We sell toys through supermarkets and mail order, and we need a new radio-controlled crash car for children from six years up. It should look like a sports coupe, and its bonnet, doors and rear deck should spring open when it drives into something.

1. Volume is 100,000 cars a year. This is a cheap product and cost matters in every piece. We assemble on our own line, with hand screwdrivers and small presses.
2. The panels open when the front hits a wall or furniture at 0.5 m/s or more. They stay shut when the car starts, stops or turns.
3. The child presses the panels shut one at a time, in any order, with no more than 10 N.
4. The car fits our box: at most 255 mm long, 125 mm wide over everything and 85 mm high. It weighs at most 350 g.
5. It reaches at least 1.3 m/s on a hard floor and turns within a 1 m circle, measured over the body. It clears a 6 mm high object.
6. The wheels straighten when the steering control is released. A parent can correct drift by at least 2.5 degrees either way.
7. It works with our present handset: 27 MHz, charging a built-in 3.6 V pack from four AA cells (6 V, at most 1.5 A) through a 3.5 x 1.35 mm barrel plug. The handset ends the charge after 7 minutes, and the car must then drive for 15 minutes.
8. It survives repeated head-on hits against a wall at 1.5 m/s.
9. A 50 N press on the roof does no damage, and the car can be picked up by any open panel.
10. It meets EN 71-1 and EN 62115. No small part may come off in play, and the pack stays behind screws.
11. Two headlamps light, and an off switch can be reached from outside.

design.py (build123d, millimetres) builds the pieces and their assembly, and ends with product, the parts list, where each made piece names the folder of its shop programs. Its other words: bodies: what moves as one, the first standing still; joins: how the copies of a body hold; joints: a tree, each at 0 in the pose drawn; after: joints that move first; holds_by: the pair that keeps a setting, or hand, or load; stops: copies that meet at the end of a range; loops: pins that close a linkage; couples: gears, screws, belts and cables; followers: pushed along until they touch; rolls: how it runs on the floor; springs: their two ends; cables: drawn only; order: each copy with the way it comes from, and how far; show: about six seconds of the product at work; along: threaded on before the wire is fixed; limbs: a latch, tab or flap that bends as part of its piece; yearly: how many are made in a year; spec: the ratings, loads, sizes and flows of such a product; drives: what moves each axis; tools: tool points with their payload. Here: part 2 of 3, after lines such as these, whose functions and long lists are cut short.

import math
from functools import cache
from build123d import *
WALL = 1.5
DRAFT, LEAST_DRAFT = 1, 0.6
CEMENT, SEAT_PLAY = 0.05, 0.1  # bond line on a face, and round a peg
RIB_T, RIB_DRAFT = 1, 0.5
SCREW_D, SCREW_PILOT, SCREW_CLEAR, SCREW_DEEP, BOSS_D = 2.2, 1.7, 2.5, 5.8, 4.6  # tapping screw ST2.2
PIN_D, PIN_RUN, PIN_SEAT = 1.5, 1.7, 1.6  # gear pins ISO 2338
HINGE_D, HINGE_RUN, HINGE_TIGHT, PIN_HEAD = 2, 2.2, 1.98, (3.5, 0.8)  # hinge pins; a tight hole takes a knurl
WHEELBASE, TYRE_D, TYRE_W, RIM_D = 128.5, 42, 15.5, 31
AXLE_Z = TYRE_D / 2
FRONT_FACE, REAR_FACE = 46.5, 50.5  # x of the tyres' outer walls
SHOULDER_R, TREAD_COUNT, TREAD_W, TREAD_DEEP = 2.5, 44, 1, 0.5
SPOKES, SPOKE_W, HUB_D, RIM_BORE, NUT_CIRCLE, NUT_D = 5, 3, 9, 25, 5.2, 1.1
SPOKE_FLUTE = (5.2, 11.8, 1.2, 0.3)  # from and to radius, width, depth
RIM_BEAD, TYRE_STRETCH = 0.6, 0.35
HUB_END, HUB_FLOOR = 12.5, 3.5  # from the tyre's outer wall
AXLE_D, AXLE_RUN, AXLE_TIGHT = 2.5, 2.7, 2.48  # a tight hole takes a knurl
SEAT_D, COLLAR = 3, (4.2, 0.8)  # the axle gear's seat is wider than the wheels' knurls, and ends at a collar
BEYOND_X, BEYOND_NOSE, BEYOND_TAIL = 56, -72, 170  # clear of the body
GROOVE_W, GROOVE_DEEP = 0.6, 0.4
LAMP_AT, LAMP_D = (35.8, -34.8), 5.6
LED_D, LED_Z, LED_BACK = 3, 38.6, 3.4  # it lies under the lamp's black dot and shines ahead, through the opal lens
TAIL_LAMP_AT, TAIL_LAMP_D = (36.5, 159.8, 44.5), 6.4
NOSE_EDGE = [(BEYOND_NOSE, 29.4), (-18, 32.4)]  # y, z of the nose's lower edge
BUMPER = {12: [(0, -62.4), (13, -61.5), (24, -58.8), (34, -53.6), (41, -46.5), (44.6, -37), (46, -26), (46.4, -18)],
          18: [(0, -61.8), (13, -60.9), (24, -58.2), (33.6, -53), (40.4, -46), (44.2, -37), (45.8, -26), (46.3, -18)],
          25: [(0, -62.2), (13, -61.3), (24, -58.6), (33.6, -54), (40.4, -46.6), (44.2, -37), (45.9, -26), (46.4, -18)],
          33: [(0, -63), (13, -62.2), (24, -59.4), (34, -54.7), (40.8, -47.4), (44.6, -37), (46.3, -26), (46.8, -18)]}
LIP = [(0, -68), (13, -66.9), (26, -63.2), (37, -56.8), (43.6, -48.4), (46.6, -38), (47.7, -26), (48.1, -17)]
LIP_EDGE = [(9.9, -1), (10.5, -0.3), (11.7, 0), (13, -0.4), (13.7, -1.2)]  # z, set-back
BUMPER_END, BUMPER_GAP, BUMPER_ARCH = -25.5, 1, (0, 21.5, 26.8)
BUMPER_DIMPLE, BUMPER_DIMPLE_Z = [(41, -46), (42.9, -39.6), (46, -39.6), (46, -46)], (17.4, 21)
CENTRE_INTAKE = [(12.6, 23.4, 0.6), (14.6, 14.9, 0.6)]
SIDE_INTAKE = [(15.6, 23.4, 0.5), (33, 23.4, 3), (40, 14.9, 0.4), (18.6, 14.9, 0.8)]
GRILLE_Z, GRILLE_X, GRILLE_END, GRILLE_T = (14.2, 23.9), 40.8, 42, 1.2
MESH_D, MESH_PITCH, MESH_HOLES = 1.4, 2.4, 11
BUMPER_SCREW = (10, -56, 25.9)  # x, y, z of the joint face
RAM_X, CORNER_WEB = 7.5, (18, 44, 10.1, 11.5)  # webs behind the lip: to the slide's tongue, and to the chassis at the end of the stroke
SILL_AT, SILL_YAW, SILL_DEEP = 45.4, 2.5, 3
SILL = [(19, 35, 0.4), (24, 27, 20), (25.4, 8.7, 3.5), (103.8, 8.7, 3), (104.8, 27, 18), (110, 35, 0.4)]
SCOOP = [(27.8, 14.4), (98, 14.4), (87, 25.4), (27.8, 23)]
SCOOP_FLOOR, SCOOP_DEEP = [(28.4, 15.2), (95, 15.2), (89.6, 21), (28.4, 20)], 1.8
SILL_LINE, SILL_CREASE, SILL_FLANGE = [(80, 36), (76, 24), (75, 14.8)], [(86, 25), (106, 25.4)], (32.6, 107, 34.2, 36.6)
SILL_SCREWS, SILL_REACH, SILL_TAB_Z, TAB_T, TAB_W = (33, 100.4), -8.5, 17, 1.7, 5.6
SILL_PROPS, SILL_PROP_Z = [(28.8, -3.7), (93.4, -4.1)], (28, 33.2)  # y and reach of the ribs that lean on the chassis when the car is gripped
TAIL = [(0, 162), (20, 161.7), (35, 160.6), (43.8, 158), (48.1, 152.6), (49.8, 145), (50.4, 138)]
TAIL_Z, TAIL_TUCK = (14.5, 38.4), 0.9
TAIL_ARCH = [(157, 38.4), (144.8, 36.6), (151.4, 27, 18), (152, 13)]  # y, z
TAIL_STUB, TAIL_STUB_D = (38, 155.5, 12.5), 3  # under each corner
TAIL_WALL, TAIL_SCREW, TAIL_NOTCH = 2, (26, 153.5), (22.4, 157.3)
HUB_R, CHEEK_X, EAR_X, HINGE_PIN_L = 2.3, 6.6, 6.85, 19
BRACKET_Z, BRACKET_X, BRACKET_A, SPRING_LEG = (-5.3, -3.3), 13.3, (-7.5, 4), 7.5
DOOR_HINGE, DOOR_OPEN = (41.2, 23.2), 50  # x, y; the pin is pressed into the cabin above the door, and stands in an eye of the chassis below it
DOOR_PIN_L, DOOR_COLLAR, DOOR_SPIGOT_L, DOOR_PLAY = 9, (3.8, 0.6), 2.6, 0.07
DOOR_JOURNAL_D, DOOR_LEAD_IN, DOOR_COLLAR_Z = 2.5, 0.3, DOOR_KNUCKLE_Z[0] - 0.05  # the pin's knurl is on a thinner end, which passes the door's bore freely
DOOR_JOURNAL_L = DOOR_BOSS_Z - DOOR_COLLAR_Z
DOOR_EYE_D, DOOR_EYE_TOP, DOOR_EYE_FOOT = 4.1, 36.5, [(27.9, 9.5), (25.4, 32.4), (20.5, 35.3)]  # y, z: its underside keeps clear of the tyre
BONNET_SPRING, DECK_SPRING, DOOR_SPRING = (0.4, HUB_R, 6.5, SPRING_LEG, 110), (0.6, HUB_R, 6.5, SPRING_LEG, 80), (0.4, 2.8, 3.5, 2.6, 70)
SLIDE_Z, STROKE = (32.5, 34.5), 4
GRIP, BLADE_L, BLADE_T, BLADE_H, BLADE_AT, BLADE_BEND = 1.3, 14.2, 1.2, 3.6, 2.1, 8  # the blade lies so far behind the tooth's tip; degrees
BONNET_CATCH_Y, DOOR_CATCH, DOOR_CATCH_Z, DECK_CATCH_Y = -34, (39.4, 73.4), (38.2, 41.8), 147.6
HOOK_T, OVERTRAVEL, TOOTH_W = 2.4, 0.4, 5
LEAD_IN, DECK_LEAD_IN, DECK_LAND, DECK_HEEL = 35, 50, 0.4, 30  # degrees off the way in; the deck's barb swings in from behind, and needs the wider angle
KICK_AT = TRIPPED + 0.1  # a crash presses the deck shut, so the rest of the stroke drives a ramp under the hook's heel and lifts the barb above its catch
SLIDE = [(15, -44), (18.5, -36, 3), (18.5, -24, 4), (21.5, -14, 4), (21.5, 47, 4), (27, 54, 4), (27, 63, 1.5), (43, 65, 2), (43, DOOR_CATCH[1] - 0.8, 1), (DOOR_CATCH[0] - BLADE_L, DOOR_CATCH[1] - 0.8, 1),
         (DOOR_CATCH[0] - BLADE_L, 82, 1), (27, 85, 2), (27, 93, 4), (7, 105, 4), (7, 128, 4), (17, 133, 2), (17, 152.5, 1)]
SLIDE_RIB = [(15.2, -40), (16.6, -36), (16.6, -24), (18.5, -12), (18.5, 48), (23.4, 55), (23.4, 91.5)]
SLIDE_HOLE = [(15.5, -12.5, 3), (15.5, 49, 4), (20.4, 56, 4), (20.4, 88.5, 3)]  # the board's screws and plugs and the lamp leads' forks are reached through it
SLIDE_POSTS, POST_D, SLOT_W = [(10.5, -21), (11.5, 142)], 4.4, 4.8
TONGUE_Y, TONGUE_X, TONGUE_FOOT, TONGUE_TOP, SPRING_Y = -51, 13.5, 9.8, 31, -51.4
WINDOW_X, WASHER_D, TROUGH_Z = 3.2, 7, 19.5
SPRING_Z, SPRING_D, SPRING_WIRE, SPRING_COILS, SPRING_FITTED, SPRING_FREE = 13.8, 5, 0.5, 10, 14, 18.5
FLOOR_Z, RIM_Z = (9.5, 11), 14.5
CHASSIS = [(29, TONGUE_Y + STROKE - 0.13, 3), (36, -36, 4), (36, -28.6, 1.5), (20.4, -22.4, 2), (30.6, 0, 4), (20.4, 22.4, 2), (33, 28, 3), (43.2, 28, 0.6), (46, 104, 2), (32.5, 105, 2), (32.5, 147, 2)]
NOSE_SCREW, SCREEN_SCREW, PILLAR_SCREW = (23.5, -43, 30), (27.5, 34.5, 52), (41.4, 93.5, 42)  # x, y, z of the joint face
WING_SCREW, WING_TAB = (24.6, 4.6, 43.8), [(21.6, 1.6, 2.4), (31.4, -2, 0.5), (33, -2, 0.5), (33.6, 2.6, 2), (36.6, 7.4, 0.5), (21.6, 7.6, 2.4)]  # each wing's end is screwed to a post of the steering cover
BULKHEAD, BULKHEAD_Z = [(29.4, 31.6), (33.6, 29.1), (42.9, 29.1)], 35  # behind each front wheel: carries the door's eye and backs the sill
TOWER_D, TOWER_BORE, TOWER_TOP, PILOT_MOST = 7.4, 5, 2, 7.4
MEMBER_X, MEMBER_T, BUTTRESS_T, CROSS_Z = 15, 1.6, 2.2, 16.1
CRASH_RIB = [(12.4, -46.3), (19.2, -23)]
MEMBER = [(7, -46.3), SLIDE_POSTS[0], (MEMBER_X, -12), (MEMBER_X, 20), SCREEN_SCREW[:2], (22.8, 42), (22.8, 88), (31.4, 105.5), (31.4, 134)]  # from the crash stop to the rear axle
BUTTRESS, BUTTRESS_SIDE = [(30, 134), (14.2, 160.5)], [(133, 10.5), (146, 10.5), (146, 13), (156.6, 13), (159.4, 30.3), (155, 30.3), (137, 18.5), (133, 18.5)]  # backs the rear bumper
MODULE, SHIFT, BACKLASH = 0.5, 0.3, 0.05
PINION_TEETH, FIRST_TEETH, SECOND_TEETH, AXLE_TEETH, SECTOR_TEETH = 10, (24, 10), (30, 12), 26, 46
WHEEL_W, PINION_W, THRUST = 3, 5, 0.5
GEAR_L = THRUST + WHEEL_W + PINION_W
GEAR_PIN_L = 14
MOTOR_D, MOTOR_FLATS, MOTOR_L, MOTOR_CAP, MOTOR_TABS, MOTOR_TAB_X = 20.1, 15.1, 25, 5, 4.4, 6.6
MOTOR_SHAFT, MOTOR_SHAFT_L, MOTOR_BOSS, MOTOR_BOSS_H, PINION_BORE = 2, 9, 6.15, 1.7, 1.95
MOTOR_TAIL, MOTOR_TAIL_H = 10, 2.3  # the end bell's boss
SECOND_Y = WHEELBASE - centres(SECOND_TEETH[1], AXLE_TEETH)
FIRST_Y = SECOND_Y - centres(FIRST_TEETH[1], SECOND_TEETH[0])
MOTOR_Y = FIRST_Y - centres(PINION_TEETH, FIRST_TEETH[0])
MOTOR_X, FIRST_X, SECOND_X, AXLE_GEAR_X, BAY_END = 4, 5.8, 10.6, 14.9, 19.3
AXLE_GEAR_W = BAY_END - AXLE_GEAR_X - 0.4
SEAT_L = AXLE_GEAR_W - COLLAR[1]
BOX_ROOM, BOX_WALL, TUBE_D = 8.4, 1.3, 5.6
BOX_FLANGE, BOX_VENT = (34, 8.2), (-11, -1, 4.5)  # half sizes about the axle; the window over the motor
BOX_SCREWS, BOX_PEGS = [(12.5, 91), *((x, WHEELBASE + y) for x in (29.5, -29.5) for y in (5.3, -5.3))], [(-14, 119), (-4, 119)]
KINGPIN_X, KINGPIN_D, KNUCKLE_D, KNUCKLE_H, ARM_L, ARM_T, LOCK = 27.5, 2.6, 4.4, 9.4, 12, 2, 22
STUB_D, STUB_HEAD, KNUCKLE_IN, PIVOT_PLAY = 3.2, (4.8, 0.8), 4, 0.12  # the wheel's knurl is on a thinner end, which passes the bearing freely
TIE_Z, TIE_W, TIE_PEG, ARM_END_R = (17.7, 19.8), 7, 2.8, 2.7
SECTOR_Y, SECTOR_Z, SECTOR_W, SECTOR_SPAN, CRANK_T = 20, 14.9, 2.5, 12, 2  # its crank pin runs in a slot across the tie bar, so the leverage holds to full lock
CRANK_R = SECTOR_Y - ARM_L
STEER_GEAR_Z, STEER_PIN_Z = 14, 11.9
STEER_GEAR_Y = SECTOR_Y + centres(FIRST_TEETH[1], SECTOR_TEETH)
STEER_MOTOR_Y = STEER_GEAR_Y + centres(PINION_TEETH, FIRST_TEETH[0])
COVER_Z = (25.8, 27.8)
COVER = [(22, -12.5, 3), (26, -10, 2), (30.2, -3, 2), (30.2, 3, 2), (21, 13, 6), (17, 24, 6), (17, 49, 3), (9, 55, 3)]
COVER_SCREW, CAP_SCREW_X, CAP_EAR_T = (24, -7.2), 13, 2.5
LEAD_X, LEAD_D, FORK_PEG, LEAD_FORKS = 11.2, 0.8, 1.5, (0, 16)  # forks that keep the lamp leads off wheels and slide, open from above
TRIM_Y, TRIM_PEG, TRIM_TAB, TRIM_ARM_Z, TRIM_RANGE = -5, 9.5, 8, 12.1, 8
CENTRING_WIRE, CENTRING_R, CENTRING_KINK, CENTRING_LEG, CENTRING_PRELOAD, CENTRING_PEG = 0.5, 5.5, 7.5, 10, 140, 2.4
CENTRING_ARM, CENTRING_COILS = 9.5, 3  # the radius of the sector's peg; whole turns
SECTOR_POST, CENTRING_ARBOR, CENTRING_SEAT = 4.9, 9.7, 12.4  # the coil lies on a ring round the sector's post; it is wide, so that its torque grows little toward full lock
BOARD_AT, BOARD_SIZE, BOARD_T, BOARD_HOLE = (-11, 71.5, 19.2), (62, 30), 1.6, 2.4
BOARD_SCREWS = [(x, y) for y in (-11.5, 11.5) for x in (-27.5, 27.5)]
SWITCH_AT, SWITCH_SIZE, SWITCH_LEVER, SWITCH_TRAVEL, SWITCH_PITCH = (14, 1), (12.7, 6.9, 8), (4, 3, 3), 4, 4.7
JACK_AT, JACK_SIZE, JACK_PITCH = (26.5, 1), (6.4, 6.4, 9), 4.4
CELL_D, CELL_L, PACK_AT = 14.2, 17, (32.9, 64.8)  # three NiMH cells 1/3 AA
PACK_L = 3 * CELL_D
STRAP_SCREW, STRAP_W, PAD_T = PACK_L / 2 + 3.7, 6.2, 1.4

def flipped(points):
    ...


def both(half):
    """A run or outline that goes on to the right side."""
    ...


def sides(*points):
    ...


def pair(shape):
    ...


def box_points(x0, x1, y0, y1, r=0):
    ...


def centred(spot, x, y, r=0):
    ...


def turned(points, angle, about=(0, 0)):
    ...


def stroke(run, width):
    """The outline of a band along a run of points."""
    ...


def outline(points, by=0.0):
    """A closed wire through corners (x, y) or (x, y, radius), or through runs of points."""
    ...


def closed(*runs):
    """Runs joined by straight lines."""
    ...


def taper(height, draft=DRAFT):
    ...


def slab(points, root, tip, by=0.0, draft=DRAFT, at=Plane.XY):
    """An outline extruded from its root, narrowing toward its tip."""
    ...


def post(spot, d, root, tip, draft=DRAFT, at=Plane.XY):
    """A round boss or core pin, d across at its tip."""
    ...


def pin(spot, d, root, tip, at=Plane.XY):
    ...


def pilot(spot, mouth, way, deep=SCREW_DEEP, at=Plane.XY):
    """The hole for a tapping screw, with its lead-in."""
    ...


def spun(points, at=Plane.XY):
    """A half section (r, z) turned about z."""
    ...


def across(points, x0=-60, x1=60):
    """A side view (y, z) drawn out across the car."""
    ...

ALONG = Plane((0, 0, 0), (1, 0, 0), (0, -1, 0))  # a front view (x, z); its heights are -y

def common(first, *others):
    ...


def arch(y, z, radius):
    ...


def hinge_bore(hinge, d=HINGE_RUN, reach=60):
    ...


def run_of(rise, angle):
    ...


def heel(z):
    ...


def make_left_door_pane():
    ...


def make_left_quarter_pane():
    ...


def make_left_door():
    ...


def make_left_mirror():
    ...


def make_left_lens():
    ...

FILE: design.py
def make_lamp_holder():
    """The lamp's black dot, raked like the wing. The LED lies along y in the fork under it"""
    slot = LED_D / 2 + CEMENT
    with BuildPart() as holder:
        add(post((0, 0), LAMP_D - 0.12, -slot, 7.4, RIB_DRAFT))
        add(across([(-4, 2.5), (4, 6.9), (4, 9), (-4, 9)]), mode=Mode.SUBTRACT)
        add(slab([(-slot - 0.04, -3), (slot + 0.04, -3), (slot, slot, slot - 0.05), (-slot, slot, slot - 0.05)], -4, 4, draft=0, at=ALONG), mode=Mode.SUBTRACT)
        add([post((0, 0.3), 2.4, 0, 2.9), across(box_points(LED_BACK - 1 - CEMENT, 4, -3, 2))], mode=Mode.SUBTRACT)
    return holder.part


def make_tail_lamp():
    r = TAIL_LAMP_D / 2
    with BuildPart() as lens:
        add(spun([(r - 1.2, -4.6), (r, -4.6), (r, -0.3, 0.8), (r / 2, 0.5, 3), (0, 0.6), (0, -0.7), (r - 1.3, -1.1)]))
    return lens.part


def bumper_body(by):
    return Solid.make_loft([Plane.XY.offset(z) * outline(closed(both(run)), by) for z, run in BUMPER.items()])


def lip_body(edge):
    """The lip thickens toward the back, for draft."""
    middle = LIP_EDGE[len(LIP_EDGE) // 2][0]
    top = max(abs(z - middle) for z, _ in edge)
    return Solid.make_loft([outline(closed(both(LIP)), by).moved(Pos(0, LIP[0][1], z) * Rot(0.7 * (z - middle) / top, 0, 0) * Pos(0, -LIP[0][1], 0)) for z, by in edge])


def bumper_bore(spot):
    return pin(spot, SCREW_CLEAR, spot[2] - TAB_T - 1, 80)


def make_bumper(side_cored=True):
    (y0, z0), (y1, z1) = NOSE_EDGE
    with BuildPart() as bumper:
        add([bumper_body(0), lip_body(LIP_EDGE)])
        add(bumper_body(-WALL), mode=Mode.SUBTRACT)
        add(lip_body([(LIP_EDGE[0][0] + 1.1, -1.8), (LIP_EDGE[-1][0] - 1.1, -1.8)]), mode=Mode.SUBTRACT)
        add(slab(closed(both(BUMPER[min(BUMPER)])), 5, LIP_EDGE[2][0], -WALL - 0.4, 0), mode=Mode.SUBTRACT)
        add([slab(box_points(x - 2.8, x + 2.8, z - TAB_T - 0.07, z + 0.07), 61, -TONGUE_Y + 2.05, draft=LEAST_DRAFT, at=ALONG) for x, _, z in sides(BUMPER_SCREW)])
        add(common(slab(box_points(-RAM_X, RAM_X, LIP_EDGE[0][0] + 0.7, LIP_EDGE[-1][0] - 0.7), 67, -TONGUE_Y + 1.9, draft=RIB_DRAFT, at=ALONG), slab(closed(both(LIP)), 5, 15, -1.4, 0)))
        add(pair(common(slab(box_points(*CORNER_WEB), 66, STROKE - CHASSIS[0][1] + 0.2, draft=RIB_DRAFT, at=ALONG), slab(closed(both(LIP)), 5, 15, -1.2, 0))))
        add(across([(y0, 5), (BUMPER_END, 5), (BUMPER_END, z0 + (z1 - z0) * (BUMPER_END - y0) / (y1 - y0) - BUMPER_GAP), (y0, z0 - BUMPER_GAP)]), mode=Mode.INTERSECT)
        add([arch(*BUMPER_ARCH), *pair(slab(BUMPER_DIMPLE, *BUMPER_DIMPLE_Z, draft=0))], mode=Mode.SUBTRACT)
        add([slab(points, 66, 36, 0.2, 0.6, ALONG) for points in (both(CENTRE_INTAKE), SIDE_INTAKE, flipped(SIDE_INTAKE))], mode=Mode.SUBTRACT)
        if side_cored:
            add([bumper_bore(spot) for spot in sides(BUMPER_SCREW)], mode=Mode.SUBTRACT)
    return bumper.part


def make_grille():
    with BuildPart() as grille:
        add(bumper_body(-WALL - CEMENT))
        add(slab(box_points(-GRILLE_X, GRILLE_X, *GRILLE_Z, 1), GRILLE_END, 64, draft=0, at=ALONG), mode=Mode.INTERSECT)
        add(bumper_body(-WALL - CEMENT - GRILLE_T), mode=Mode.SUBTRACT)
        add([pin(((k - (MESH_HOLES - 1 - row % 2) / 2) * MESH_PITCH, sum(GRILLE_Z) / 2 + row * MESH_PITCH * 0.9), MESH_D, 50, 66, ALONG)
             for row in (-1, 0, 1) for k in range(MESH_HOLES - row % 2)], mode=Mode.SUBTRACT)
    return grille.part


def sill_bore(y):
    return pin((SILL_REACH, y), SCREW_CLEAR, SILL_TAB_Z - 1, 80)


def make_left_sill(side_cored=True):
    def scoop(by, lift):
        return Solid.make_loft([Plane.YZ.offset(lift) * outline(SCOOP, by), Plane.YZ.offset(-SCOOP_DEEP - by) * outline(SCOOP_FLOOR, by)], ruled=True)

    with BuildPart() as sill:
        add(slab(SILL, -SILL_DEEP, 0, draft=2, at=Plane.YZ))
        add(slab(SILL, -SILL_DEEP - 1, -WALL, -1.2, 2, Plane.YZ), mode=Mode.SUBTRACT)
        add(scoop(1.3, -1))
        add(scoop(0, 0.1), mode=Mode.SUBTRACT)
        add(slab(stroke(SILL_LINE[:2], GROOVE_W), 1, -GROOVE_DEEP, draft=0, at=Plane.YZ), mode=Mode.SUBTRACT)
        add(common(slab(stroke(SILL_LINE[1:], GROOVE_W), 1, -SILL_DEEP, draft=0, at=Plane.YZ), scoop(0, 0.1).moved(Pos(-GROOVE_DEEP, 0, 0))), mode=Mode.SUBTRACT)
        add(slab(stroke(SILL_CREASE, GROOVE_W), 1, -GROOVE_DEEP / 2, draft=0, at=Plane.YZ), mode=Mode.SUBTRACT)
        add([slab(box_points(y - RIB_T / 2, y + RIB_T / 2, *SILL_PROP_Z), -1, reach, 0.1, at=Plane.YZ) for y, reach in SILL_PROPS])
        add(slab(box_points(*SILL_FLANGE), -SILL_DEEP, RIB_T - SILL_DEEP, draft=2, at=Plane.YZ))
        add([slab(box_points(y - TAB_W / 2, y + TAB_W / 2, SILL_TAB_Z - 0.06, SILL_TAB_Z + TAB_T + 0.06), -1.2 if y > SCOOP[1][0] else -2.6, SILL_REACH - 3, draft=LEAST_DRAFT, at=Plane.YZ) for y in SILL_SCREWS])
        if side_cored:
            add([sill_bore(y) for y in SILL_SCREWS], mode=Mode.SUBTRACT)
    return sill.part


def make_rear_bumper():
    low, high = TAIL_Z
    tail, lean = closed(both(TAIL)), math.degrees(math.atan(TAIL_TUCK / (high - low)))
    x, y = TAIL_SCREW
    with BuildPart() as bumper:
        add(slab(tail, high, low, draft=lean))
        add(slab(tail, high + 1, low + WALL, -TAIL_WALL, lean), mode=Mode.SUBTRACT)
        add(across([*TAIL_ARCH, (120, TAIL_ARCH[-1][1]), (120, high + 1), (TAIL_ARCH[0][0], high + 1)]), mode=Mode.SUBTRACT)
        add(slab(box_points(-x - 4, x + 4, y - 3.4, y + 2, 1), low + WALL, low))
        add(slab(box_points(-TAIL_NOTCH[0], TAIL_NOTCH[0], y - 9, TAIL_NOTCH[1], 1), low, low + WALL, draft=0), mode=Mode.SUBTRACT)  # round the chassis's buttresses
        add([post(spot, TAIL_STUB_D, low, spot[2]) for spot in sides(TAIL_STUB)])
        for spot in sides(TAIL_SCREW):
            add(post(spot, BOSS_D, low + WALL, low + SCREW_DEEP + 1.2))
            add(pilot(spot, low, 1), mode=Mode.SUBTRACT)
    return bumper.part


def make_right_door():
    return mirror(make_left_door(), Plane.YZ)


def make_right_door_pane():
    return mirror(make_left_door_pane(), Plane.YZ)


def make_right_quarter_pane():
    return mirror(make_left_quarter_pane(), Plane.YZ)


def make_right_mirror():
    return mirror(make_left_mirror(), Plane.YZ)


def make_right_lens():
    return mirror(make_left_lens(), Plane.YZ)


def make_right_sill(side_cored=True):
    return mirror(make_left_sill(side_cored), Plane.YZ)


# ---------------------------------------------------------------- wheels: z is the axle, and 0 the tyre's outer wall


def make_tyre():
    r, bore = TYRE_D / 2, RIM_D / 2 - TYRE_STRETCH
    with BuildPart() as tyre:
        add(spun([(bore, -0.5), (bore + 2, 0, 3), (r, -0.3, SHOULDER_R), (r, -TYRE_W, SHOULDER_R - 1), (bore + 3.6, -TYRE_W), (bore + 3.4, -4, 0.5), (bore + 2.1, -4, 0.5), (bore + 1.9, -TYRE_W), (bore, -TYRE_W),
                  (bore, -TYRE_W / 2 - 1.6), (bore + RIM_BEAD, -TYRE_W / 2 - 0.8), (bore + RIM_BEAD, -TYRE_W / 2 + 0.8), (bore, -TYRE_W / 2 + 1.6)]))
        with PolarLocations(r, TREAD_COUNT, 180 / TREAD_COUNT):
            Box(2 * TREAD_DEEP, TREAD_W, 2 * TYRE_W + 2, mode=Mode.SUBTRACT)
    return tyre.part


def make_rim():
    r, bore, middle = RIM_D / 2, RIM_BORE / 2, -TYRE_W / 2
    with BuildPart() as rim:
        add(spun([(bore, -0.4), (r - 0.1, -0.4), (r, middle + 1.6), (r + RIM_BEAD, middle + 0.8), (r + RIM_BEAD, middle - 0.8), (r, middle - 1.6), (r - 0.1, -TYRE_W + 0.4),
                  (r - 1.4, -TYRE_W + 0.4), (r - 1.7, -3.4), (bore - 0.1, -3)]))
        add(spun([(0, -1.2), (HUB_D / 2 - 0.6, -1.2), (HUB_D / 2, -1.8), (HUB_D / 2 + 0.1, -3), (2.9, -3.4), (2.7, -HUB_END), (0, -HUB_END)]))
        spoke = common(slab([(HUB_D / 2 - 1.5, -SPOKE_W / 2 - 0.4), (bore + 0.8, -SPOKE_W / 2), (bore + 0.8, SPOKE_W / 2), (HUB_D / 2 - 1.5, SPOKE_W / 2 + 0.4)], -3, 0, draft=6),
                       slab([(0, -4), (r, -4), (r, -0.4), (0, -1.9)], -5, 5, draft=0, at=ALONG))
        start, end, wide, deep = SPOKE_FLUTE
        spoke -= common(slab(box_points(start, end, -wide / 2, wide / 2, 0.4), 0, -3, 0.1, 6), slab([(0, 1), (r, 1), (r, -0.4 - deep), (0, -1.9 - deep)], -5, 5, draft=0, at=ALONG))
        with PolarLocations(0, SPOKES):
            add(spoke)
        with PolarLocations(NUT_CIRCLE / 2, SPOKES, 180 / SPOKES):
            add(post((0, 0), NUT_D, -1, -1.7, 5), mode=Mode.SUBTRACT)  # wheel nuts
        add(post((0, 0), 2, -1.3, -0.8, 10))
        add(spun([(0, -HUB_FLOOR), (AXLE_TIGHT / 2, -HUB_FLOOR), (AXLE_TIGHT / 2, -HUB_END + 0.4), (AXLE_D / 2 + 0.2, -HUB_END), (0, -HUB_END)]), mode=Mode.SUBTRACT)
    return rim.part


# ---------------------------------------------------------------- chassis and trigger; all below is hidden

SILL_PLACE = Location((SILL_AT, 0, 0), (0, 0, -SILL_YAW))
SILL_SPOTS = sides(*[(*turned([(SILL_REACH, y)], -SILL_YAW, (SILL_AT, 0))[0], SILL_TAB_Z) for y in SILL_SCREWS])
COVER_SPOTS = sides((*COVER_SCREW, COVER_Z[0]), (CAP_SCREW_X, STEER_MOTOR_Y, COVER_Z[0]))
BOARD_SPOTS = [(BOARD_AT[0] + x, BOARD_AT[1] + y, BOARD_AT[2]) for x, y in BOARD_SCREWS]
STRAP_Z = FLOOR_Z[1] + CELL_D + PAD_T
STRAP_SPOTS = [(PACK_AT[0], PACK_AT[1] + way * STRAP_SCREW, STRAP_Z) for way in (1, -1)]
BOX_SPOTS = [(x, y, AXLE_Z - WALL) for x, y in BOX_SCREWS]
BODY_SPOTS = sides(NOSE_SCREW, SCREEN_SCREW, PILLAR_SCREW)
POST_SPOTS = [(x, y, SLIDE_Z[1] + 0.2) for x, y in sides(*SLIDE_POSTS)]
PACK_INSIDE, PACK_OUTSIDE, PACK_ENDS = PACK_AT[0] - CELL_L / 2 - 0.9, PACK_AT[0] + CELL_L / 2 + 0.3, (PACK_AT[1] - PACK_L / 2 - 0.6, PACK_AT[1] + PACK_L / 2 + 0.6)
PACK_WALLS = [[(43.1, PACK_ENDS[0]), *((PACK_INSIDE, y) for y in PACK_ENDS), (44.7, PACK_ENDS[1])],  # they run into the chassis's rim
              *([(PACK_OUTSIDE, y), (x, y)] for x, y in ((43.4, PACK_AT[1] - CELL_D), (44.4, PACK_AT[1] + CELL_D)))]
TIE_TRAVEL = ARM_L * math.sin(math.radians(LOCK))


def on_board(spot, z=0.0):
    return BOARD_AT[0] + spot[0], BOARD_AT[1] + spot[1], BOARD_AT[2] + z


def door_eye():
    """The lower bearing of a door's pin, on a gusset from the bulkhead."""
    x, y = DOOR_HINGE
    back = BULKHEAD[-1][1]
    with BuildPart() as eye:
        add(post(DOOR_HINGE, DOOR_EYE_D, FLOOR_Z[0], DOOR_EYE_TOP, RIB_DRAFT))
        add(slab(box_points(x - 1, x + 1, y, back), FLOOR_Z[0], BULKHEAD_Z, 0.1, RIB_DRAFT))
        add(across([*DOOR_EYE_FOOT, (DOOR_EYE_FOOT[-1][0], 40), (back + 1, 40), (back + 1, FLOOR_Z[0])]), mode=Mode.INTERSECT)
        add(Pos(x, y, DOOR_EYE_TOP) * Rot(180, 0, 0) * bore(HINGE_D + PIVOT_PLAY, 8), mode=Mode.SUBTRACT)
    return eye.part

def make_chassis():
    under_z, floor = FLOOR_Z
    spring_end, trough = SPRING_Y + SPRING_FITTED, SPRING_D / 2 + 0.2
    with BuildPart() as chassis:
        add(slab(both(CHASSIS), under_z, RIM_Z))
        add(slab(both(CHASSIS), RIM_Z + 0.1, floor, -WALL), mode=Mode.SUBTRACT)
        add(slab(box_points(-TAIL_SCREW[0] - 4, TAIL_SCREW[0] + 4, CHASSIS[-1][1] - 1, TAIL_SCREW[1] + 3, 0.5), under_z, RIM_Z))  # shelf for the rear bumper
        add(slab(box_points(-TAIL_SCREW[0] - 2.7, TAIL_SCREW[0] + 2.7, CHASSIS[-1][1], TAIL_SCREW[1] + 9), under_z, RIM_Z - WALL), mode=Mode.SUBTRACT)
        add([pin(spot, SCREW_CLEAR, under_z, RIM_Z) for spot in sides(TAIL_SCREW)], mode=Mode.SUBTRACT)
        add(slab(box_points(-trough - 1.3, trough + 1.3, CHASSIS[0][1] + 0.5, spring_end + WALL), floor, TROUGH_Z, 0.1))
        add(slab(box_points(-trough - 0.1, trough + 0.1, TONGUE_Y, spring_end + 0.05), TROUGH_Z, floor, 0.05), mode=Mode.SUBTRACT)
        add([slab(stroke(run, 1.2), floor, RIM_Z) for run in PACK_WALLS])
        add(pair(slab(stroke(MEMBER, MEMBER_T), floor, TIE_Z[0] - 0.05)))  # the tie bar lies on them
        add(pair(slab(stroke(CRASH_RIB, MEMBER_T), floor, RIM_Z)))
        add(pair(slab(stroke(BULKHEAD, MEMBER_T), floor, BULKHEAD_Z, 0.1, RIB_DRAFT)))
        add(pair(door_eye()))
        add(slab(stroke([STRAP_SPOTS[1], SCREEN_SCREW], 2.6), floor, STRAP_Z - 0.5, draft=RIB_DRAFT))
        add([slab(stroke(run, MEMBER_T), floor, CROSS_Z) for run in ([(23.4, STRAP_SPOTS[0][1]), STRAP_SPOTS[0], PILLAR_SCREW], flipped([(25.5, PILLAR_SCREW[1]), PILLAR_SCREW]))])
        for run in ([(MEMBER_X, 0), (KINGPIN_X, 0)], [(MEMBER_X, 16), (KINGPIN_X, 0)]):
            add(pair(slab(stroke(run, MEMBER_T), floor, CROSS_Z)))
        add(pair(common(slab(stroke(BUTTRESS, BUTTRESS_T), floor, SLIDE_Z[0], 0.1, RIB_DRAFT), across(BUTTRESS_SIDE))))
        for spot in sides((KINGPIN_X, 0)):
            add(post(spot, KINGPIN_D + 2.4, floor, AXLE_Z - KNUCKLE_H / 2 - 0.05))
            add(post(spot, KINGPIN_D + PIVOT_PLAY, under_z, AXLE_Z - KNUCKLE_H / 2, 0.5), mode=Mode.SUBTRACT)
        add(post((0, SECTOR_Y), CENTRING_ARBOR, floor, SECTOR_Z - 0.3))
        add(post((0, SECTOR_Y), CENTRING_ARBOR - 2 * RIB_T, SECTOR_Z, floor), mode=Mode.SUBTRACT)
        add([slab(centred((0, SECTOR_Y), *size), floor, TRIM_ARM_Z) for size in ((CENTRING_SEAT, RIB_T), (RIB_T, CENTRING_SEAT))])  # the centring spring's coil lies on them
        for y, d, top in ((SECTOR_Y, SECTOR_POST, SECTOR_Z - 0.05), (STEER_GEAR_Y, 3.8, STEER_GEAR_Z - 0.05)):
            add(post((0, y), d, floor, top))
            add(pin((0, y), PIN_SEAT, STEER_PIN_Z, top), mode=Mode.SUBTRACT)
        for spot in BODY_SPOTS:  # towers; the body's screws go in from below
            add(post(spot, TOWER_D, under_z, spot[2] + 1, 0.7))
            add([post(spot, TOWER_BORE, under_z, spot[2] - TOWER_TOP, 0.7), pin(spot, SCREW_CLEAR, under_z, spot[2]), post(spot, BOSS_D + 0.2, spot[2] + 1, spot[2], 10)], mode=Mode.SUBTRACT)
        for spot in POST_SPOTS:  # the slide lies on their shoulders
            add([post(spot, WASHER_D - 0.6, floor, SLIDE_Z[0] - 0.02), post(spot, POST_D, SLIDE_Z[0] - 1, spot[2])])
            add([post(spot, 3.8, under_z, spot[2] - SCREW_DEEP), pilot(spot, spot[2], -1, SCREW_DEEP + 0.1)], mode=Mode.SUBTRACT)
        for spot in SILL_SPOTS + COVER_SPOTS + BOARD_SPOTS + STRAP_SPOTS + BOX_SPOTS:
            add(post(spot, BOSS_D, floor, spot[2]))
            add(pilot(spot, spot[2], -1, min(spot[2] - floor + 0.2, PILOT_MOST)), mode=Mode.SUBTRACT)
        add([post(spot, SCREW_CLEAR, under_z, spot[2] - PILOT_MOST + 0.1) for spot in COVER_SPOTS + STRAP_SPOTS], mode=Mode.SUBTRACT)  # tall bosses are cored from below
        add(pin((0, TRIM_Y), SCREW_CLEAR, under_z, floor), mode=Mode.SUBTRACT)
        add(slab(centred((0, TRIM_Y - TRIM_TAB), CENTRING_PEG + 2 * TRIM_TAB * math.sin(math.radians(TRIM_RANGE)) + 0.1, CENTRING_PEG + 0.6, 0.8), under_z, floor, draft=0), mode=Mode.SUBTRACT)
        add(slab(centred(on_board(SWITCH_AT), SWITCH_LEVER[0] + SWITCH_TRAVEL + 1, SWITCH_LEVER[1] + 1, 0.5), under_z, floor, draft=0), mode=Mode.SUBTRACT)
        add(slab(centred(on_board(JACK_AT), JACK_SIZE[0] + 0.8, JACK_SIZE[1] + 0.8, 0.4), under_z, floor, draft=0), mode=Mode.SUBTRACT)
    return chassis.part


def blade(x, y, top):
    """The spring of the catch whose tooth's tip is at x, y. Its root lies toward -x."""
    return slab(box_points(x - BLADE_L - 2, x + TOOTH_W / 2, y + BLADE_AT, y + BLADE_AT + BLADE_T), top, top - BLADE_H, 0.03, RIB_DRAFT)


def lid_catch(y, lead_in, land):
    low, high = SLIDE_Z
    tip = [(y, low + land)] if land else []
    with BuildPart() as catch:
        add(blade(0, y, high))
        add(across([(y + BLADE_AT + 0.5, low), (y, low), *tip, (y + run_of(high - low - land, lead_in), high), (y + BLADE_AT + 0.5, high)], -TOOTH_W / 2 + 0.2, TOOTH_W / 2 - 0.2))
        add(slab(box_points(-BLADE_L - 2.4, -BLADE_L, y + BLADE_AT - 1, y + BLADE_AT + BLADE_T + 1), low + 0.5, high - BLADE_H))
    return catch.part


def door_catch():
    x, y = DOOR_CATCH
    low, high = DOOR_CATCH_Z
    ramp, root = TOOTH_W / 2 - 0.1, x - BLADE_L
    with BuildPart() as catch:
        add(blade(x, y, high))
        add(slab([(x, y), (x + ramp, y + run_of(ramp, LEAD_IN)), (x + ramp, y + BLADE_AT + 0.5), (x, y + BLADE_AT + 0.5)], high, low, draft=RIB_DRAFT))
        add(common(slab(box_points(root - 2.8, root + 1, y + BLADE_AT - 1.2, y + BLADE_AT + BLADE_T + 1.2), SLIDE_Z[1], high),
                   slab([(root - 4, SLIDE_Z[1]), (root, SLIDE_Z[1]), (root + taper(high - SLIDE_Z[1]), high), (root - 4, high)], -y, -y - 9, draft=0, at=ALONG)))  # the core forms the side under the blade
    return catch.part


def make_slide():
    low, high = SLIDE_Z
    catch_x, catch_y = DOOR_CATCH
    front = SLIDE[0][1]
    with BuildPart() as slide:
        add(slab(both(SLIDE), low, high, draft=0))
        add(slab(both(SLIDE_HOLE), low, high, draft=0), mode=Mode.SUBTRACT)
        add(common(across([(front + 1, high), (front, high), (TONGUE_Y - 2.03, TONGUE_TOP), (TONGUE_Y - 1.86, TONGUE_FOOT), (TONGUE_Y - 0.14, TONGUE_FOOT), (TONGUE_Y + 0.03, 28.7), (front + 0.6, low), (front + 1, low)]),
                   slab(box_points(-TONGUE_X, TONGUE_X, -60, 0), high, TONGUE_FOOT)))
        add([slab(box_points(-WINDOW_X, WINDOW_X, SPRING_Y, BONNET_CATCH_Y - taper(high - SPRING_Z, 0.5)), end, SPRING_Z, taper(end - SPRING_Z, 0.5), 0.5) for end in (high, TONGUE_FOOT)], mode=Mode.SUBTRACT)
        add(slab(box_points(-BLADE_L, WINDOW_X + 1, BONNET_CATCH_Y - 1.2, BONNET_CATCH_Y + BLADE_AT + BLADE_T + 1.6, 0.6), low, high, draft=0), mode=Mode.SUBTRACT)
        add(slab(box_points(-BLADE_L, BLADE_L, DECK_CATCH_Y - 0.4, BEYOND_TAIL, 0.6), low, high, draft=0), mode=Mode.SUBTRACT)
        kick = [(DECK_CATCH_Y + a - KICK_AT, z) for a, z in (heel(high), heel(low + DECK_LAND))]
        add(across([*kick, (kick[1][0], low), (DECK_CATCH_Y, low), (DECK_CATCH_Y, high)], -WINDOW_X, WINDOW_X), mode=Mode.SUBTRACT)
        add([lid_catch(BONNET_CATCH_Y, LEAD_IN, 0), lid_catch(DECK_CATCH_Y, DECK_LEAD_IN, DECK_LAND), *pair(door_catch())])
        add(post((0, SPRING_Z), SPRING_D - 2 * SPRING_WIRE - 0.6, -SPRING_Y + 0.4, -SPRING_Y - 3.8, 4, ALONG))  # the spring is pushed on before the slide goes in
        for x, y, _ in POST_SPOTS:  # at rest the front slots end on their posts; in a crash the tongue meets the chassis before any slot ends
            start, end = y - STROKE - 0.3, y + (0.3 if y > 0 else (POST_D - SLOT_W) / 2 + 0.05)
            with BuildSketch(Plane.XY.offset(low)):
                with Locations((x, (start + end) / 2)):
                    SlotCenterToCenter(end - start, SLOT_W, rotation=90)
            extrude(amount=high - low, mode=Mode.SUBTRACT)
        add(pair(slab(stroke(SLIDE_RIB, 1.4), high, high + 2.8)))
        add(pair(slab(box_points(catch_x - 4.6, catch_x - 2.4 - OVERTRAVEL, catch_y - 5.6, catch_y - 1), high, DOOR_CATCH_Z[1], draft=LEAST_DRAFT)))  # the shut door's stop
        add(pair(slab([(catch_x - 3.5, low + 1), (catch_x + 3.1, low + 1), (catch_x + 3.1, high + 1.4), (catch_x, DOOR_CATCH_Z[0] - 0.2), (catch_x - 3.5, DOOR_CATCH_Z[0] - 0.2)],
                      3 - catch_y, 1.6 - catch_y, draft=0, at=ALONG)))  # lifts a sagging door to its catch
        for x, y, z in sides(BUMPER_SCREW):
            add(slab([(x - 2.4, y - 2.4, 2.2), (x + 2.4, y - 2.4, 2.2), (x + 2.4, TONGUE_Y - 1), (x - 2.4, TONGUE_Y - 1)], TONGUE_TOP, z))
            add(pilot((x, y), z, 1), mode=Mode.SUBTRACT)
    return slide.part


def make_hinge_bracket(side_cored=True):
    low, high = BRACKET_Z
    half = HINGE_PIN_L / 2
    with BuildPart() as bracket:
        add(slab(box_points(-BRACKET_X - 3.4, BRACKET_X + 3.4, *BRACKET_A, 1), low, high, draft=0))
        add(slab(box_points(-EAR_X, EAR_X, -HUB_R, 2 * BRACKET_A[1], 0.5), low, high, draft=0), mode=Mode.SUBTRACT)
        add(pair(slab(box_points(EAR_X, half, BRACKET_A[0] + 1, HUB_R), high, HUB_R)))
        add(slab(box_points(-3.4, 3.4, -HUB_R - 1.5, -HUB_R), low, -SPRING_LEG - 1, draft=LEAST_DRAFT))  # the spring's fixed leg bears here
        add([pin(spot, SCREW_CLEAR, low, high) for spot in sides((BRACKET_X, 0))], mode=Mode.SUBTRACT)
        if side_cored:
            add(hinge_bore((0, 0), HINGE_TIGHT), mode=Mode.SUBTRACT)
    return bracket.part


def make_battery_strap():
    with BuildPart() as strap:
        add(slab(centred((0, 0), STRAP_W, 2 * STRAP_SCREW + STRAP_W, 3), 0, WALL))
        add(slab(centred((0, 0), 1.1, 2 * STRAP_SCREW - 7), WALL, WALL + 2))
        add([pin((0, way * STRAP_SCREW), SCREW_CLEAR, 0, WALL) for way in (1, -1)], mode=Mode.SUBTRACT)
    return strap.part


# ---------------------------------------------------------------- gears


def polar(r, angle):
    return Vector(r * math.cos(angle), r * math.sin(angle))


def toothed(count, span=None):
    """Involute teeth of 20 degrees. A pinion has a tooth on +x, a wheel has a gap there; span: only so many teeth, about +x."""
    shift, phase = (SHIFT, 0) if count < 17 else (-SHIFT, 0.5)
    pitch, slope = MODULE * count / 2, math.radians(20)
    base, root, tip = pitch * math.cos(slope), pitch - MODULE * (1.25 - shift), pitch + MODULE * (min(1 + shift, 1.2))

    def half(r):
        lean = math.acos(min(base / r, 1))
        return (math.pi / 2 + 2 * shift * math.tan(slope)) / count - BACKLASH / 2 / pitch + math.tan(slope) - slope - math.tan(lean) + lean

    start = max(base, root + 0.05)
    edges = []
    for k in range(-span // 2, span // 2) if span else range(count):
        middle, step = (k + phase) * 2 * math.pi / count, 2 * math.pi / count
        rising, falling = ([polar(r, middle + way * half(r)) for r in (start, (start + tip) / 2, tip)] for way in (-1, 1))
        feet = polar(root, middle - half(start) - 0.004), polar(root, middle + half(start) + 0.004), polar(root, middle + step - half(start) - 0.004)
        edges += [Edge.make_line(feet[0], rising[0]), Edge.make_three_point_arc(*rising), Edge.make_line(rising[2], falling[2]),
                  Edge.make_three_point_arc(*falling[::-1]), Edge.make_line(falling[0], feet[1]), Edge.make_line(feet[1], feet[2])]
    if span:
        edges += [Edge.make_line(edges[-1] @ 1, (0, 0)), Edge.make_line((0, 0), edges[0] @ 0)]
    return Face(Wire(edges))


def bore(d, length):
    """A through bore with a lead-in at z = 0."""
    return spun([(0, 0), (d / 2 + 0.2, 0), (d / 2, 0.3), (d / 2, length), (0, length)])


def make_pinion():
    with BuildPart() as gear:
        extrude(toothed(PINION_TEETH), PINION_W)
        add(bore(PINION_BORE, PINION_W), mode=Mode.SUBTRACT)
    return gear.part


def compound_gear(wheel, pinion):
    with BuildPart() as gear:
        add(pin((0, 0), 4.4, 0, THRUST))
        extrude(Pos(0, 0, THRUST) * toothed(wheel), WHEEL_W)
        add(spun([(2.4, THRUST), (MODULE * wheel / 2 - 1.9, THRUST), (MODULE * wheel / 2 - 2, THRUST + 1.4), (2.5, THRUST + 1.4)]), mode=Mode.SUBTRACT)  # cored web
        extrude(Pos(0, 0, THRUST + WHEEL_W) * toothed(pinion), PINION_W)
        add(bore(PIN_RUN, GEAR_L), mode=Mode.SUBTRACT)
    return gear.part


def make_first_gear():
    return compound_gear(*FIRST_TEETH)


def make_second_gear():
    return compound_gear(*SECOND_TEETH)


def make_axle_gear():
    with BuildPart() as gear:
        extrude(toothed(AXLE_TEETH), AXLE_GEAR_W)
        add(spun([(3.1, 0), (4.6, 0), (4.5, AXLE_GEAR_W - 1.8), (3.2, AXLE_GEAR_W - 1.8)]), mode=Mode.SUBTRACT)  # cored web
        add(bore(SEAT_D - 0.02, AXLE_GEAR_W), mode=Mode.SUBTRACT)
        add(spun([(0, AXLE_GEAR_W), (COLLAR[0] / 2 + 0.15, AXLE_GEAR_W), (COLLAR[0] / 2 + 0.1, SEAT_L), (SEAT_D / 2 + 0.2, SEAT_L), (0, SEAT_L - 2)]), mode=Mode.SUBTRACT)  # takes the axle's collar
    return gear.part


def make_sector():
    """Its teeth point to +x and its crank to -x: the pin above drives the tie bar, and the centring spring pinches the peg below."""
    thick = SECTOR_W
    with BuildPart() as sector:
        extrude(toothed(SECTOR_TEETH, SECTOR_SPAN), thick)
        add(pin((0, 0), 5.4, 0, thick))
        add(slab(box_points(-CENTRING_ARM - 1.9, 0, -2.4, 2.4, 2), thick - CRANK_T, thick, draft=0))
        add(post((-CRANK_R, 0), TIE_PEG - 0.04, thick, TIE_Z[1] + 0.4 - SECTOR_Z, RIB_DRAFT))
        add(post((-CENTRING_ARM, 0), CENTRING_PEG - 0.06, thick - CRANK_T, FLOOR_Z[1] + 0.25 - SECTOR_Z, RIB_DRAFT))  # ends nearer to the floor than the wire is thick
        add(post((0, 0), 4, thick, thick + 2.6))
        add(bore(PIN_RUN - 0.08, thick + 2.6), mode=Mode.SUBTRACT)
    return sector.part


# ---------------------------------------------------------------- gearbox: z = 0 is the plane of its shafts

MOTOR_BACK = MOTOR_X - MOTOR_L
FIRST_PIN_X, SECOND_PIN_X = MOTOR_X + 0.25, BAY_END + 1.6 - GEAR_PIN_L


def can(by, root, tip, draft=0.0, at=Plane.XY):
    """The motor's section grown by so much, at its tip; the flats face y."""
    return common(post((0, 0), MOTOR_D + 2 * by, root, tip, draft, at), slab(centred((0, 0), 2 * MOTOR_D, MOTOR_FLATS), root, tip, by + taper(tip - root, draft), draft, at))


def gearbox_half():
    side, wall = MOTOR_D / 2 + 0.3, FIRST_X - 0.2
    tube_end, top, back = REAR_FACE - HUB_END - 0.3, BOX_ROOM + BOX_WALL, WHEELBASE + 7.5
    ear = [(BOX_FLANGE[0], WHEELBASE - BOX_FLANGE[1], 2), (BOX_FLANGE[0], WHEELBASE + BOX_FLANGE[1], 2), (BOX_FLANGE[0] - 8, WHEELBASE + BOX_FLANGE[1], 2)]
    shafts = Plane((0, MOTOR_Y, 0), (0, 1, 0), (1, 0, 0))
    with BuildPart() as half:
        add(slab([(MOTOR_BACK - 0.15, MOTOR_Y - side, 0.2), (wall - BOX_WALL, MOTOR_Y - side, 0.2), (wall - BOX_WALL, MOTOR_Y - 3.8), (BAY_END, MOTOR_Y - 3.8, 1), (BAY_END, back, 1),
                  (wall, back, 1), (wall, MOTOR_Y + side), (MOTOR_BACK - 0.15, MOTOR_Y + side, 0.2)], 0, top, BOX_WALL))
        add(slab([*flipped(ear)[::-1], (MOTOR_BACK, MOTOR_Y + side + 0.5), (wall, MOTOR_Y + side + 0.5), (wall, WHEELBASE), (MOTOR_BACK, WHEELBASE)], 0, WALL))
        add(slab([(BAY_END, SECOND_Y - 6), *ear, (BAY_END, WHEELBASE + 4)], 0, WALL))
        add(slab([(wall - 1, BOX_SCREWS[0][1] - 0.6), (wall + 3, BOX_SCREWS[0][1] - 3.2, 2), (16, BOX_SCREWS[0][1] - 3.2, 2), (16, MOTOR_Y - 4), (wall - 1, MOTOR_Y - 4)], 0, WALL))
        add(pin((WHEELBASE, 0), TUBE_D, -tube_end, tube_end, Plane.YZ))
        add(slab(box_points(BAY_END, BAY_END + 3.1, SECOND_Y - 2, SECOND_Y + 2), 0, 3))
        add([slab(box_points(MOTOR_BACK - 0.15, MOTOR_X + 0.15, MOTOR_Y - side, MOTOR_Y + side), 0, BOX_ROOM), slab(box_points(wall, BAY_END, MOTOR_Y - 3.8, back, 1), 0, BOX_ROOM)], mode=Mode.SUBTRACT)
        add([slab(box_points(x - 0.6, x + 0.6, MOTOR_Y - side - 0.3, MOTOR_Y + side + 0.3), BOX_ROOM, 2) for x in (MOTOR_X - 3, MOTOR_BACK + 8)])  # cradle
        add(can(0.03, MOTOR_BACK + 2, MOTOR_X - 1, at=shafts), mode=Mode.SUBTRACT)
        add([slab(box_points(FIRST_X + GEAR_L + 0.05, BAY_END + 0.5, FIRST_Y - 1.7, FIRST_Y + 1.7), BOX_ROOM, 0), slab(box_points(wall - 0.5, SECOND_X - 0.05, SECOND_Y - 1.7, SECOND_Y + 1.7), BOX_ROOM, 0)])
        add([pin((y, 0), PIN_SEAT, x - 0.2, x + GEAR_PIN_L + 0.2, Plane.YZ) for x, y in ((FIRST_PIN_X, FIRST_Y), (SECOND_PIN_X, SECOND_Y))], mode=Mode.SUBTRACT)
        add([pin((0, 0), MOTOR_BOSS + 0.1, MOTOR_X, wall + 1, shafts), pin((0, 0), MOTOR_TAIL + 0.15, MOTOR_BACK - 3, MOTOR_BACK, shafts)], mode=Mode.SUBTRACT)
        add(slab(box_points(MOTOR_BACK - 3, MOTOR_BACK, MOTOR_Y - MOTOR_TAB_X - 1.2, MOTOR_Y + MOTOR_TAB_X + 1.2), 0, 1.6), mode=Mode.SUBTRACT)  # for the terminals
        add(slab(box_points(*BOX_VENT[:2], MOTOR_Y - BOX_VENT[2], MOTOR_Y + BOX_VENT[2], 1.5), BOX_ROOM, top, draft=0), mode=Mode.SUBTRACT)  # lets the motor's heat out
        add([pin((WHEELBASE, 0), AXLE_RUN, -tube_end, tube_end, Plane.YZ), pin((WHEELBASE, 0), AXLE_RUN + 0.5, 4 - tube_end, tube_end - 4, Plane.YZ)], mode=Mode.SUBTRACT)
        add([pin(spot, SCREW_CLEAR, 0, WALL) for spot in BOX_SCREWS], mode=Mode.SUBTRACT)
        split(bisect_by=Plane.XY)
    return half.part


def make_gearbox_lid():
    with BuildPart() as lid:
        add(gearbox_half())
        add([pin(spot, 2.2, 0, WALL) for spot in BOX_PEGS], mode=Mode.SUBTRACT)
    return lid.part


def make_gearbox_base():
    with BuildPart() as base:
        add(gearbox_half().mirror(Plane.XY))
        add([post(spot, 1.9, 0, WALL - 0.1, 3) for spot in BOX_PEGS])
    return base.part


AXLE_L, JOURNAL_L = 2 * (REAR_FACE - HUB_FLOOR - 0.1), FRONT_FACE - HUB_END - KINGPIN_X + KNUCKLE_IN + 0.1
STUB_L, SEAT_AT = JOURNAL_L + HUB_END - HUB_FLOOR - 0.1, AXLE_L / 2 + AXLE_GEAR_X
KNURL_L = 7


def pin_section(d, length, head=None):
    """Half section of a pin that stands on z = 0 with its head below."""
    shank = [(d / 2, length - 0.4), (d / 2 - 0.25, length), (0, length)]
    return ([(0, -head[1]), (head[0] / 2 - 0.25, -head[1]), (head[0] / 2, 0.25 - head[1]), (head[0] / 2, 0), (d / 2, 0)] if head else [(0, 0), (d / 2 - 0.25, 0), (d / 2, 0.4)]) + shank


AXLE_SECTION = pin_section(AXLE_D, AXLE_L)
AXLE_SECTION[3:3] = [(AXLE_D / 2, SEAT_AT - 0.3), (SEAT_D / 2, SEAT_AT + 0.2), (SEAT_D / 2, SEAT_AT + SEAT_L), (COLLAR[0] / 2, SEAT_AT + SEAT_L),
                     (COLLAR[0] / 2, SEAT_AT + AXLE_GEAR_W), (AXLE_D / 2, SEAT_AT + AXLE_GEAR_W)]
STUB_SECTION = pin_section(STUB_D, JOURNAL_L, STUB_HEAD)[:-3] + [(STUB_D / 2, JOURNAL_L), (AXLE_D / 2 + 0.15, JOURNAL_L), (AXLE_D / 2, JOURNAL_L + 0.3)] + pin_section(AXLE_D, STUB_L)[-3:]
DOOR_PIN_SECTION = [(r, z - DOOR_COLLAR[1] - DOOR_SPIGOT_L) for r, z in pin_section(HINGE_D, DOOR_PIN_L + DOOR_COLLAR[1] + DOOR_SPIGOT_L)]
DOOR_PIN_SECTION[3:3] = [(HINGE_D / 2, -DOOR_COLLAR[1]), (DOOR_COLLAR[0] / 2, -DOOR_COLLAR[1]), (DOOR_COLLAR[0] / 2, 0),
                         (DOOR_JOURNAL_D / 2, 0), (DOOR_JOURNAL_D / 2, DOOR_JOURNAL_L), (HINGE_D / 2, DOOR_JOURNAL_L)]


def make_axle():
    with BuildPart() as axle:  # knurled where the wheels and the gear sit
        add(spun(AXLE_SECTION))
    return axle.part


def make_stub_pin():
    with BuildPart() as stub:  # knurled at its tip; the wheel is pressed up to the shoulder
        add(spun(STUB_SECTION))
    return stub.part


def make_hinge_pin():
    with BuildPart() as hinge_pin:  # knurled under its head
        add(spun(pin_section(HINGE_D, HINGE_PIN_L, PIN_HEAD)))
    return hinge_pin.part


def make_door_pin():
    with BuildPart() as door_pin:  # knurled at its tip, and pressed up to the shoulder; the door stands on the collar
        add(spun(DOOR_PIN_SECTION))
    return door_pin.part


# ---------------------------------------------------------------- steering


def stub_bore():
    return post((0, 0), STUB_D + 0.07, 60, -KNUCKLE_IN - 1, 0.3, Plane.YZ)


def make_knuckle(side_cored=True):
    """Alike above and below, so that it serves either side."""
    r, peg, top = KNUCKLE_D / 2, KINGPIN_D / 2, KNUCKLE_H / 2
    upper = [(r - 0.1, top), (peg, top), (peg - 0.03, top + 2.2), (peg - 0.3, top + 2.6), (0, top + 2.6)]
    with BuildPart() as knuckle:
        add(spun([(a, -z) for a, z in upper[::-1]] + [(r, 0)] + upper))
        add(pin((0, 0), STUB_D + 2.4, -KNUCKLE_IN, FRONT_FACE - HUB_END - KINGPIN_X - 0.1, Plane.YZ))
        add(slab([(-r + 0.2, 0), (r - 0.2, 0), (ARM_END_R, ARM_L + ARM_END_R, ARM_END_R - 0.2), (-ARM_END_R, ARM_L + ARM_END_R, ARM_END_R - 0.2)], -ARM_T / 2, ARM_T / 2, draft=0))
        add(pin((0, ARM_L), TIE_PEG + PIVOT_PLAY, -ARM_T, ARM_T), mode=Mode.SUBTRACT)
        if side_cored:
            add(stub_bore(), mode=Mode.SUBTRACT)
    return knuckle.part


def make_tie_bar():
    low, high = TIE_Z
    lug, half, end = MEMBER_X - 0.7 - TIE_TRAVEL, TIE_W / 2, TIE_PEG / 2 + 0.9
    with BuildPart() as bar:
        add(slab(both([(21, -half, 2), (24, -end, 2), (KINGPIN_X + end, -end, 2), (KINGPIN_X + end, end, 2), (24, end, 2), (21, half, 2), (6, half, 2), (3.4, half + 2, 1.5)]), low, high, draft=0))
        add(slab(box_points(-(TIE_PEG + PIVOT_PLAY) / 2, (TIE_PEG + PIVOT_PLAY) / 2, -TIE_PEG / 2 - 0.3, TIE_PEG / 2 + 2.6, 1), low, high, draft=0), mode=Mode.SUBTRACT)
        add([post(spot, TIE_PEG - 0.05, high, AXLE_Z + 2, RIB_DRAFT) for spot in sides((KINGPIN_X, 0))])
        add(pair(slab(box_points(lug - 2, lug, -half + 0.6, half - 0.6), low, low - 2.2)))  # stops at full lock
    return bar.part


def make_trim_lever():
    floor = FLOOR_Z[1]
    with BuildPart() as lever:
        add(slab(box_points(-1.8, 1.8, -TRIM_TAB - 1.8, TRIM_PEG + 1.8, 1.5), floor, TRIM_ARM_Z))
        add(post((0, 0), BOSS_D, floor, floor + SCREW_DEEP + 1))
        add(post((0, TRIM_PEG), CENTRING_PEG - 0.08, TRIM_ARM_Z, SECTOR_Z + 2, RIB_DRAFT))
        add(post((0, -TRIM_TAB), CENTRING_PEG - 0.05, floor, FLOOR_Z[0] - 1.5))
        add(pilot((0, 0), floor, 1), mode=Mode.SUBTRACT)
    return lever.part


def make_steering_cover():
    low, high = COVER_Z
    with BuildPart() as cover:
        add(slab(both(COVER), low, high))
        add([slab(centred((x, ARM_L - 0.5), 1.4, TIE_W + 2), low, TIE_Z[1] + 0.2) for x in (MEMBER_X, -MEMBER_X)])
        add([post(spot, FORK_PEG, high, SLIDE_Z[0]) for y in LEAD_FORKS for way in (1, -1) for spot in sides((LEAD_X + way * (LEAD_D + FORK_PEG / 2 + 0.1), y))])
        for spot in sides(WING_SCREW):
            add(post(spot, BOSS_D, high, spot[2], LEAST_DRAFT))
            add([post(spot, 2.1, low, spot[2] - SCREW_DEEP + 0.1), pilot(spot, spot[2], -1)], mode=Mode.SUBTRACT)
        for y, end in ((SECTOR_Y, SECTOR_Z + SECTOR_W + 2.8), (STEER_GEAR_Y, STEER_GEAR_Z + GEAR_L + 0.2)):
            add(post((0, y), 3.8, low, end))
            add(Pos(0, y, end) * bore(PIN_SEAT, STEER_PIN_Z + GEAR_PIN_L + 0.2 - end), mode=Mode.SUBTRACT)
        add([pin(spot, KINGPIN_D + PIVOT_PLAY, low, high) for spot in sides((KINGPIN_X, 0))], mode=Mode.SUBTRACT)
        add([pin(spot, SCREW_CLEAR, low, high) for spot in COVER_SPOTS], mode=Mode.SUBTRACT)
        add(pin((0, STEER_MOTOR_Y), MOTOR_BOSS + 0.3, low, high), mode=Mode.SUBTRACT)
    return cover.part


def make_motor_cap():
    """The motor's flats face its ears, which lie along y."""
    with BuildPart() as cap:
        add(can(SEAT_PLAY + BOX_WALL, 0, MOTOR_L + BOX_WALL, 0.6))
        add(slab(centred((0, 0), 7, 2 * CAP_SCREW_X + 7, 3), 0, CAP_EAR_T))
        add(can(SEAT_PLAY, 0, MOTOR_L, 0.6), mode=Mode.SUBTRACT)
        add([slab(centred((0, 0), 2 * MOTOR_TAB_X + 2.4, 3.4, 1), MOTOR_L, MOTOR_L + BOX_WALL, draft=0), pin((0, 0), MOTOR_TAIL + 0.2, MOTOR_L, MOTOR_L + BOX_WALL)], mode=Mode.SUBTRACT)
        add([pin((0, way * CAP_SCREW_X), SCREW_CLEAR, 0, CAP_EAR_T) for way in (1, -1)], mode=Mode.SUBTRACT)
    return cap.part




def coil_pitch(wire):
    return wire * 1.1


def wire_between(a, b, wire):
    return Solid.make_cylinder(wire / 2, (Vector(b) - Vector(a)).length, Plane(a, z_dir=Vector(b) - Vector(a)))


def hairpin(wire, radius, turns, leg, _):
    """A torsion spring about z, whose legs lie along -y and press apart."""
    half, mean = turns * coil_pitch(wire) / 2, radius - wire / 2
    with BuildPart() as spring:
        Cylinder(radius + 0.01, 2 * half + wire + 0.02)
        Cylinder(radius - wire - 0.01, 2 * half + wire + 0.02, mode=Mode.SUBTRACT)
        add([wire_between((way * mean, 0, -way * half), (way * mean, -leg, -way * half), wire) for way in (1, -1)])
    return spring.part


def make_bonnet_spring():
    return hairpin(*BONNET_SPRING)


def make_deck_spring():
    return hairpin(*DECK_SPRING)


def make_door_spring():
    return hairpin(*DOOR_SPRING)


CENTRING_X = (CENTRING_PEG + CENTRING_WIRE) / 2
CENTRING_BEND = math.degrees(math.atan2(CENTRING_KINK, -CENTRING_X) - math.acos(CENTRING_R / math.hypot(CENTRING_X, CENTRING_KINK)))
CENTRING_WRAP = CENTRING_COILS * 360 + 180 + 2 * CENTRING_BEND
CENTRING_H = CENTRING_WRAP / 360 * coil_pitch(CENTRING_WIRE)
CENTRING_Z = TRIM_ARM_Z + CENTRING_WIRE / 2 + 0.02


def make_centring_spring():
    """Its legs cross, and pinch the pegs of sector and trim lever between them; the sector holds its coil down."""
    with BuildPart() as spring:
        add(pin((0, 0), 2 * CENTRING_R + CENTRING_WIRE + 0.02, -CENTRING_WIRE / 2 - 0.01, CENTRING_H + CENTRING_WIRE / 2 + 0.01))
        add(pin((0, 0), 2 * CENTRING_R - CENTRING_WIRE - 0.02, -1, CENTRING_H + 1), mode=Mode.SUBTRACT)
        for way, z in ((-1, 0), (1, CENTRING_H)):
            root = polar(CENTRING_R, math.radians(CENTRING_BEND))
            with BuildLine() as leg:
                FilletPolyline((way * root.X, root.Y, z), (-way * CENTRING_X, CENTRING_KINK, z), (-way * CENTRING_X, CENTRING_KINK + CENTRING_LEG, z), radius=2 * CENTRING_WIRE)
            with BuildSketch(leg.line ^ 0):
                Circle(CENTRING_WIRE / 2)
            sweep(path=leg.line)
    return spring.part


def make_trigger_spring():
    with BuildPart() as spring:
        add(pin((0, 0), SPRING_D, 0, SPRING_FITTED))
        add(pin((0, 0), SPRING_D - 2 * SPRING_WIRE, 0, SPRING_FITTED), mode=Mode.SUBTRACT)
    return spring.part


# ---------------------------------------------------------------- board and bought parts

PLUG_MIDDLE = (0, -0.55)
LEAD_HOLES = {"switch": 1.6, "jack": 1.4, "aerial": 0.8, "coil": 1}
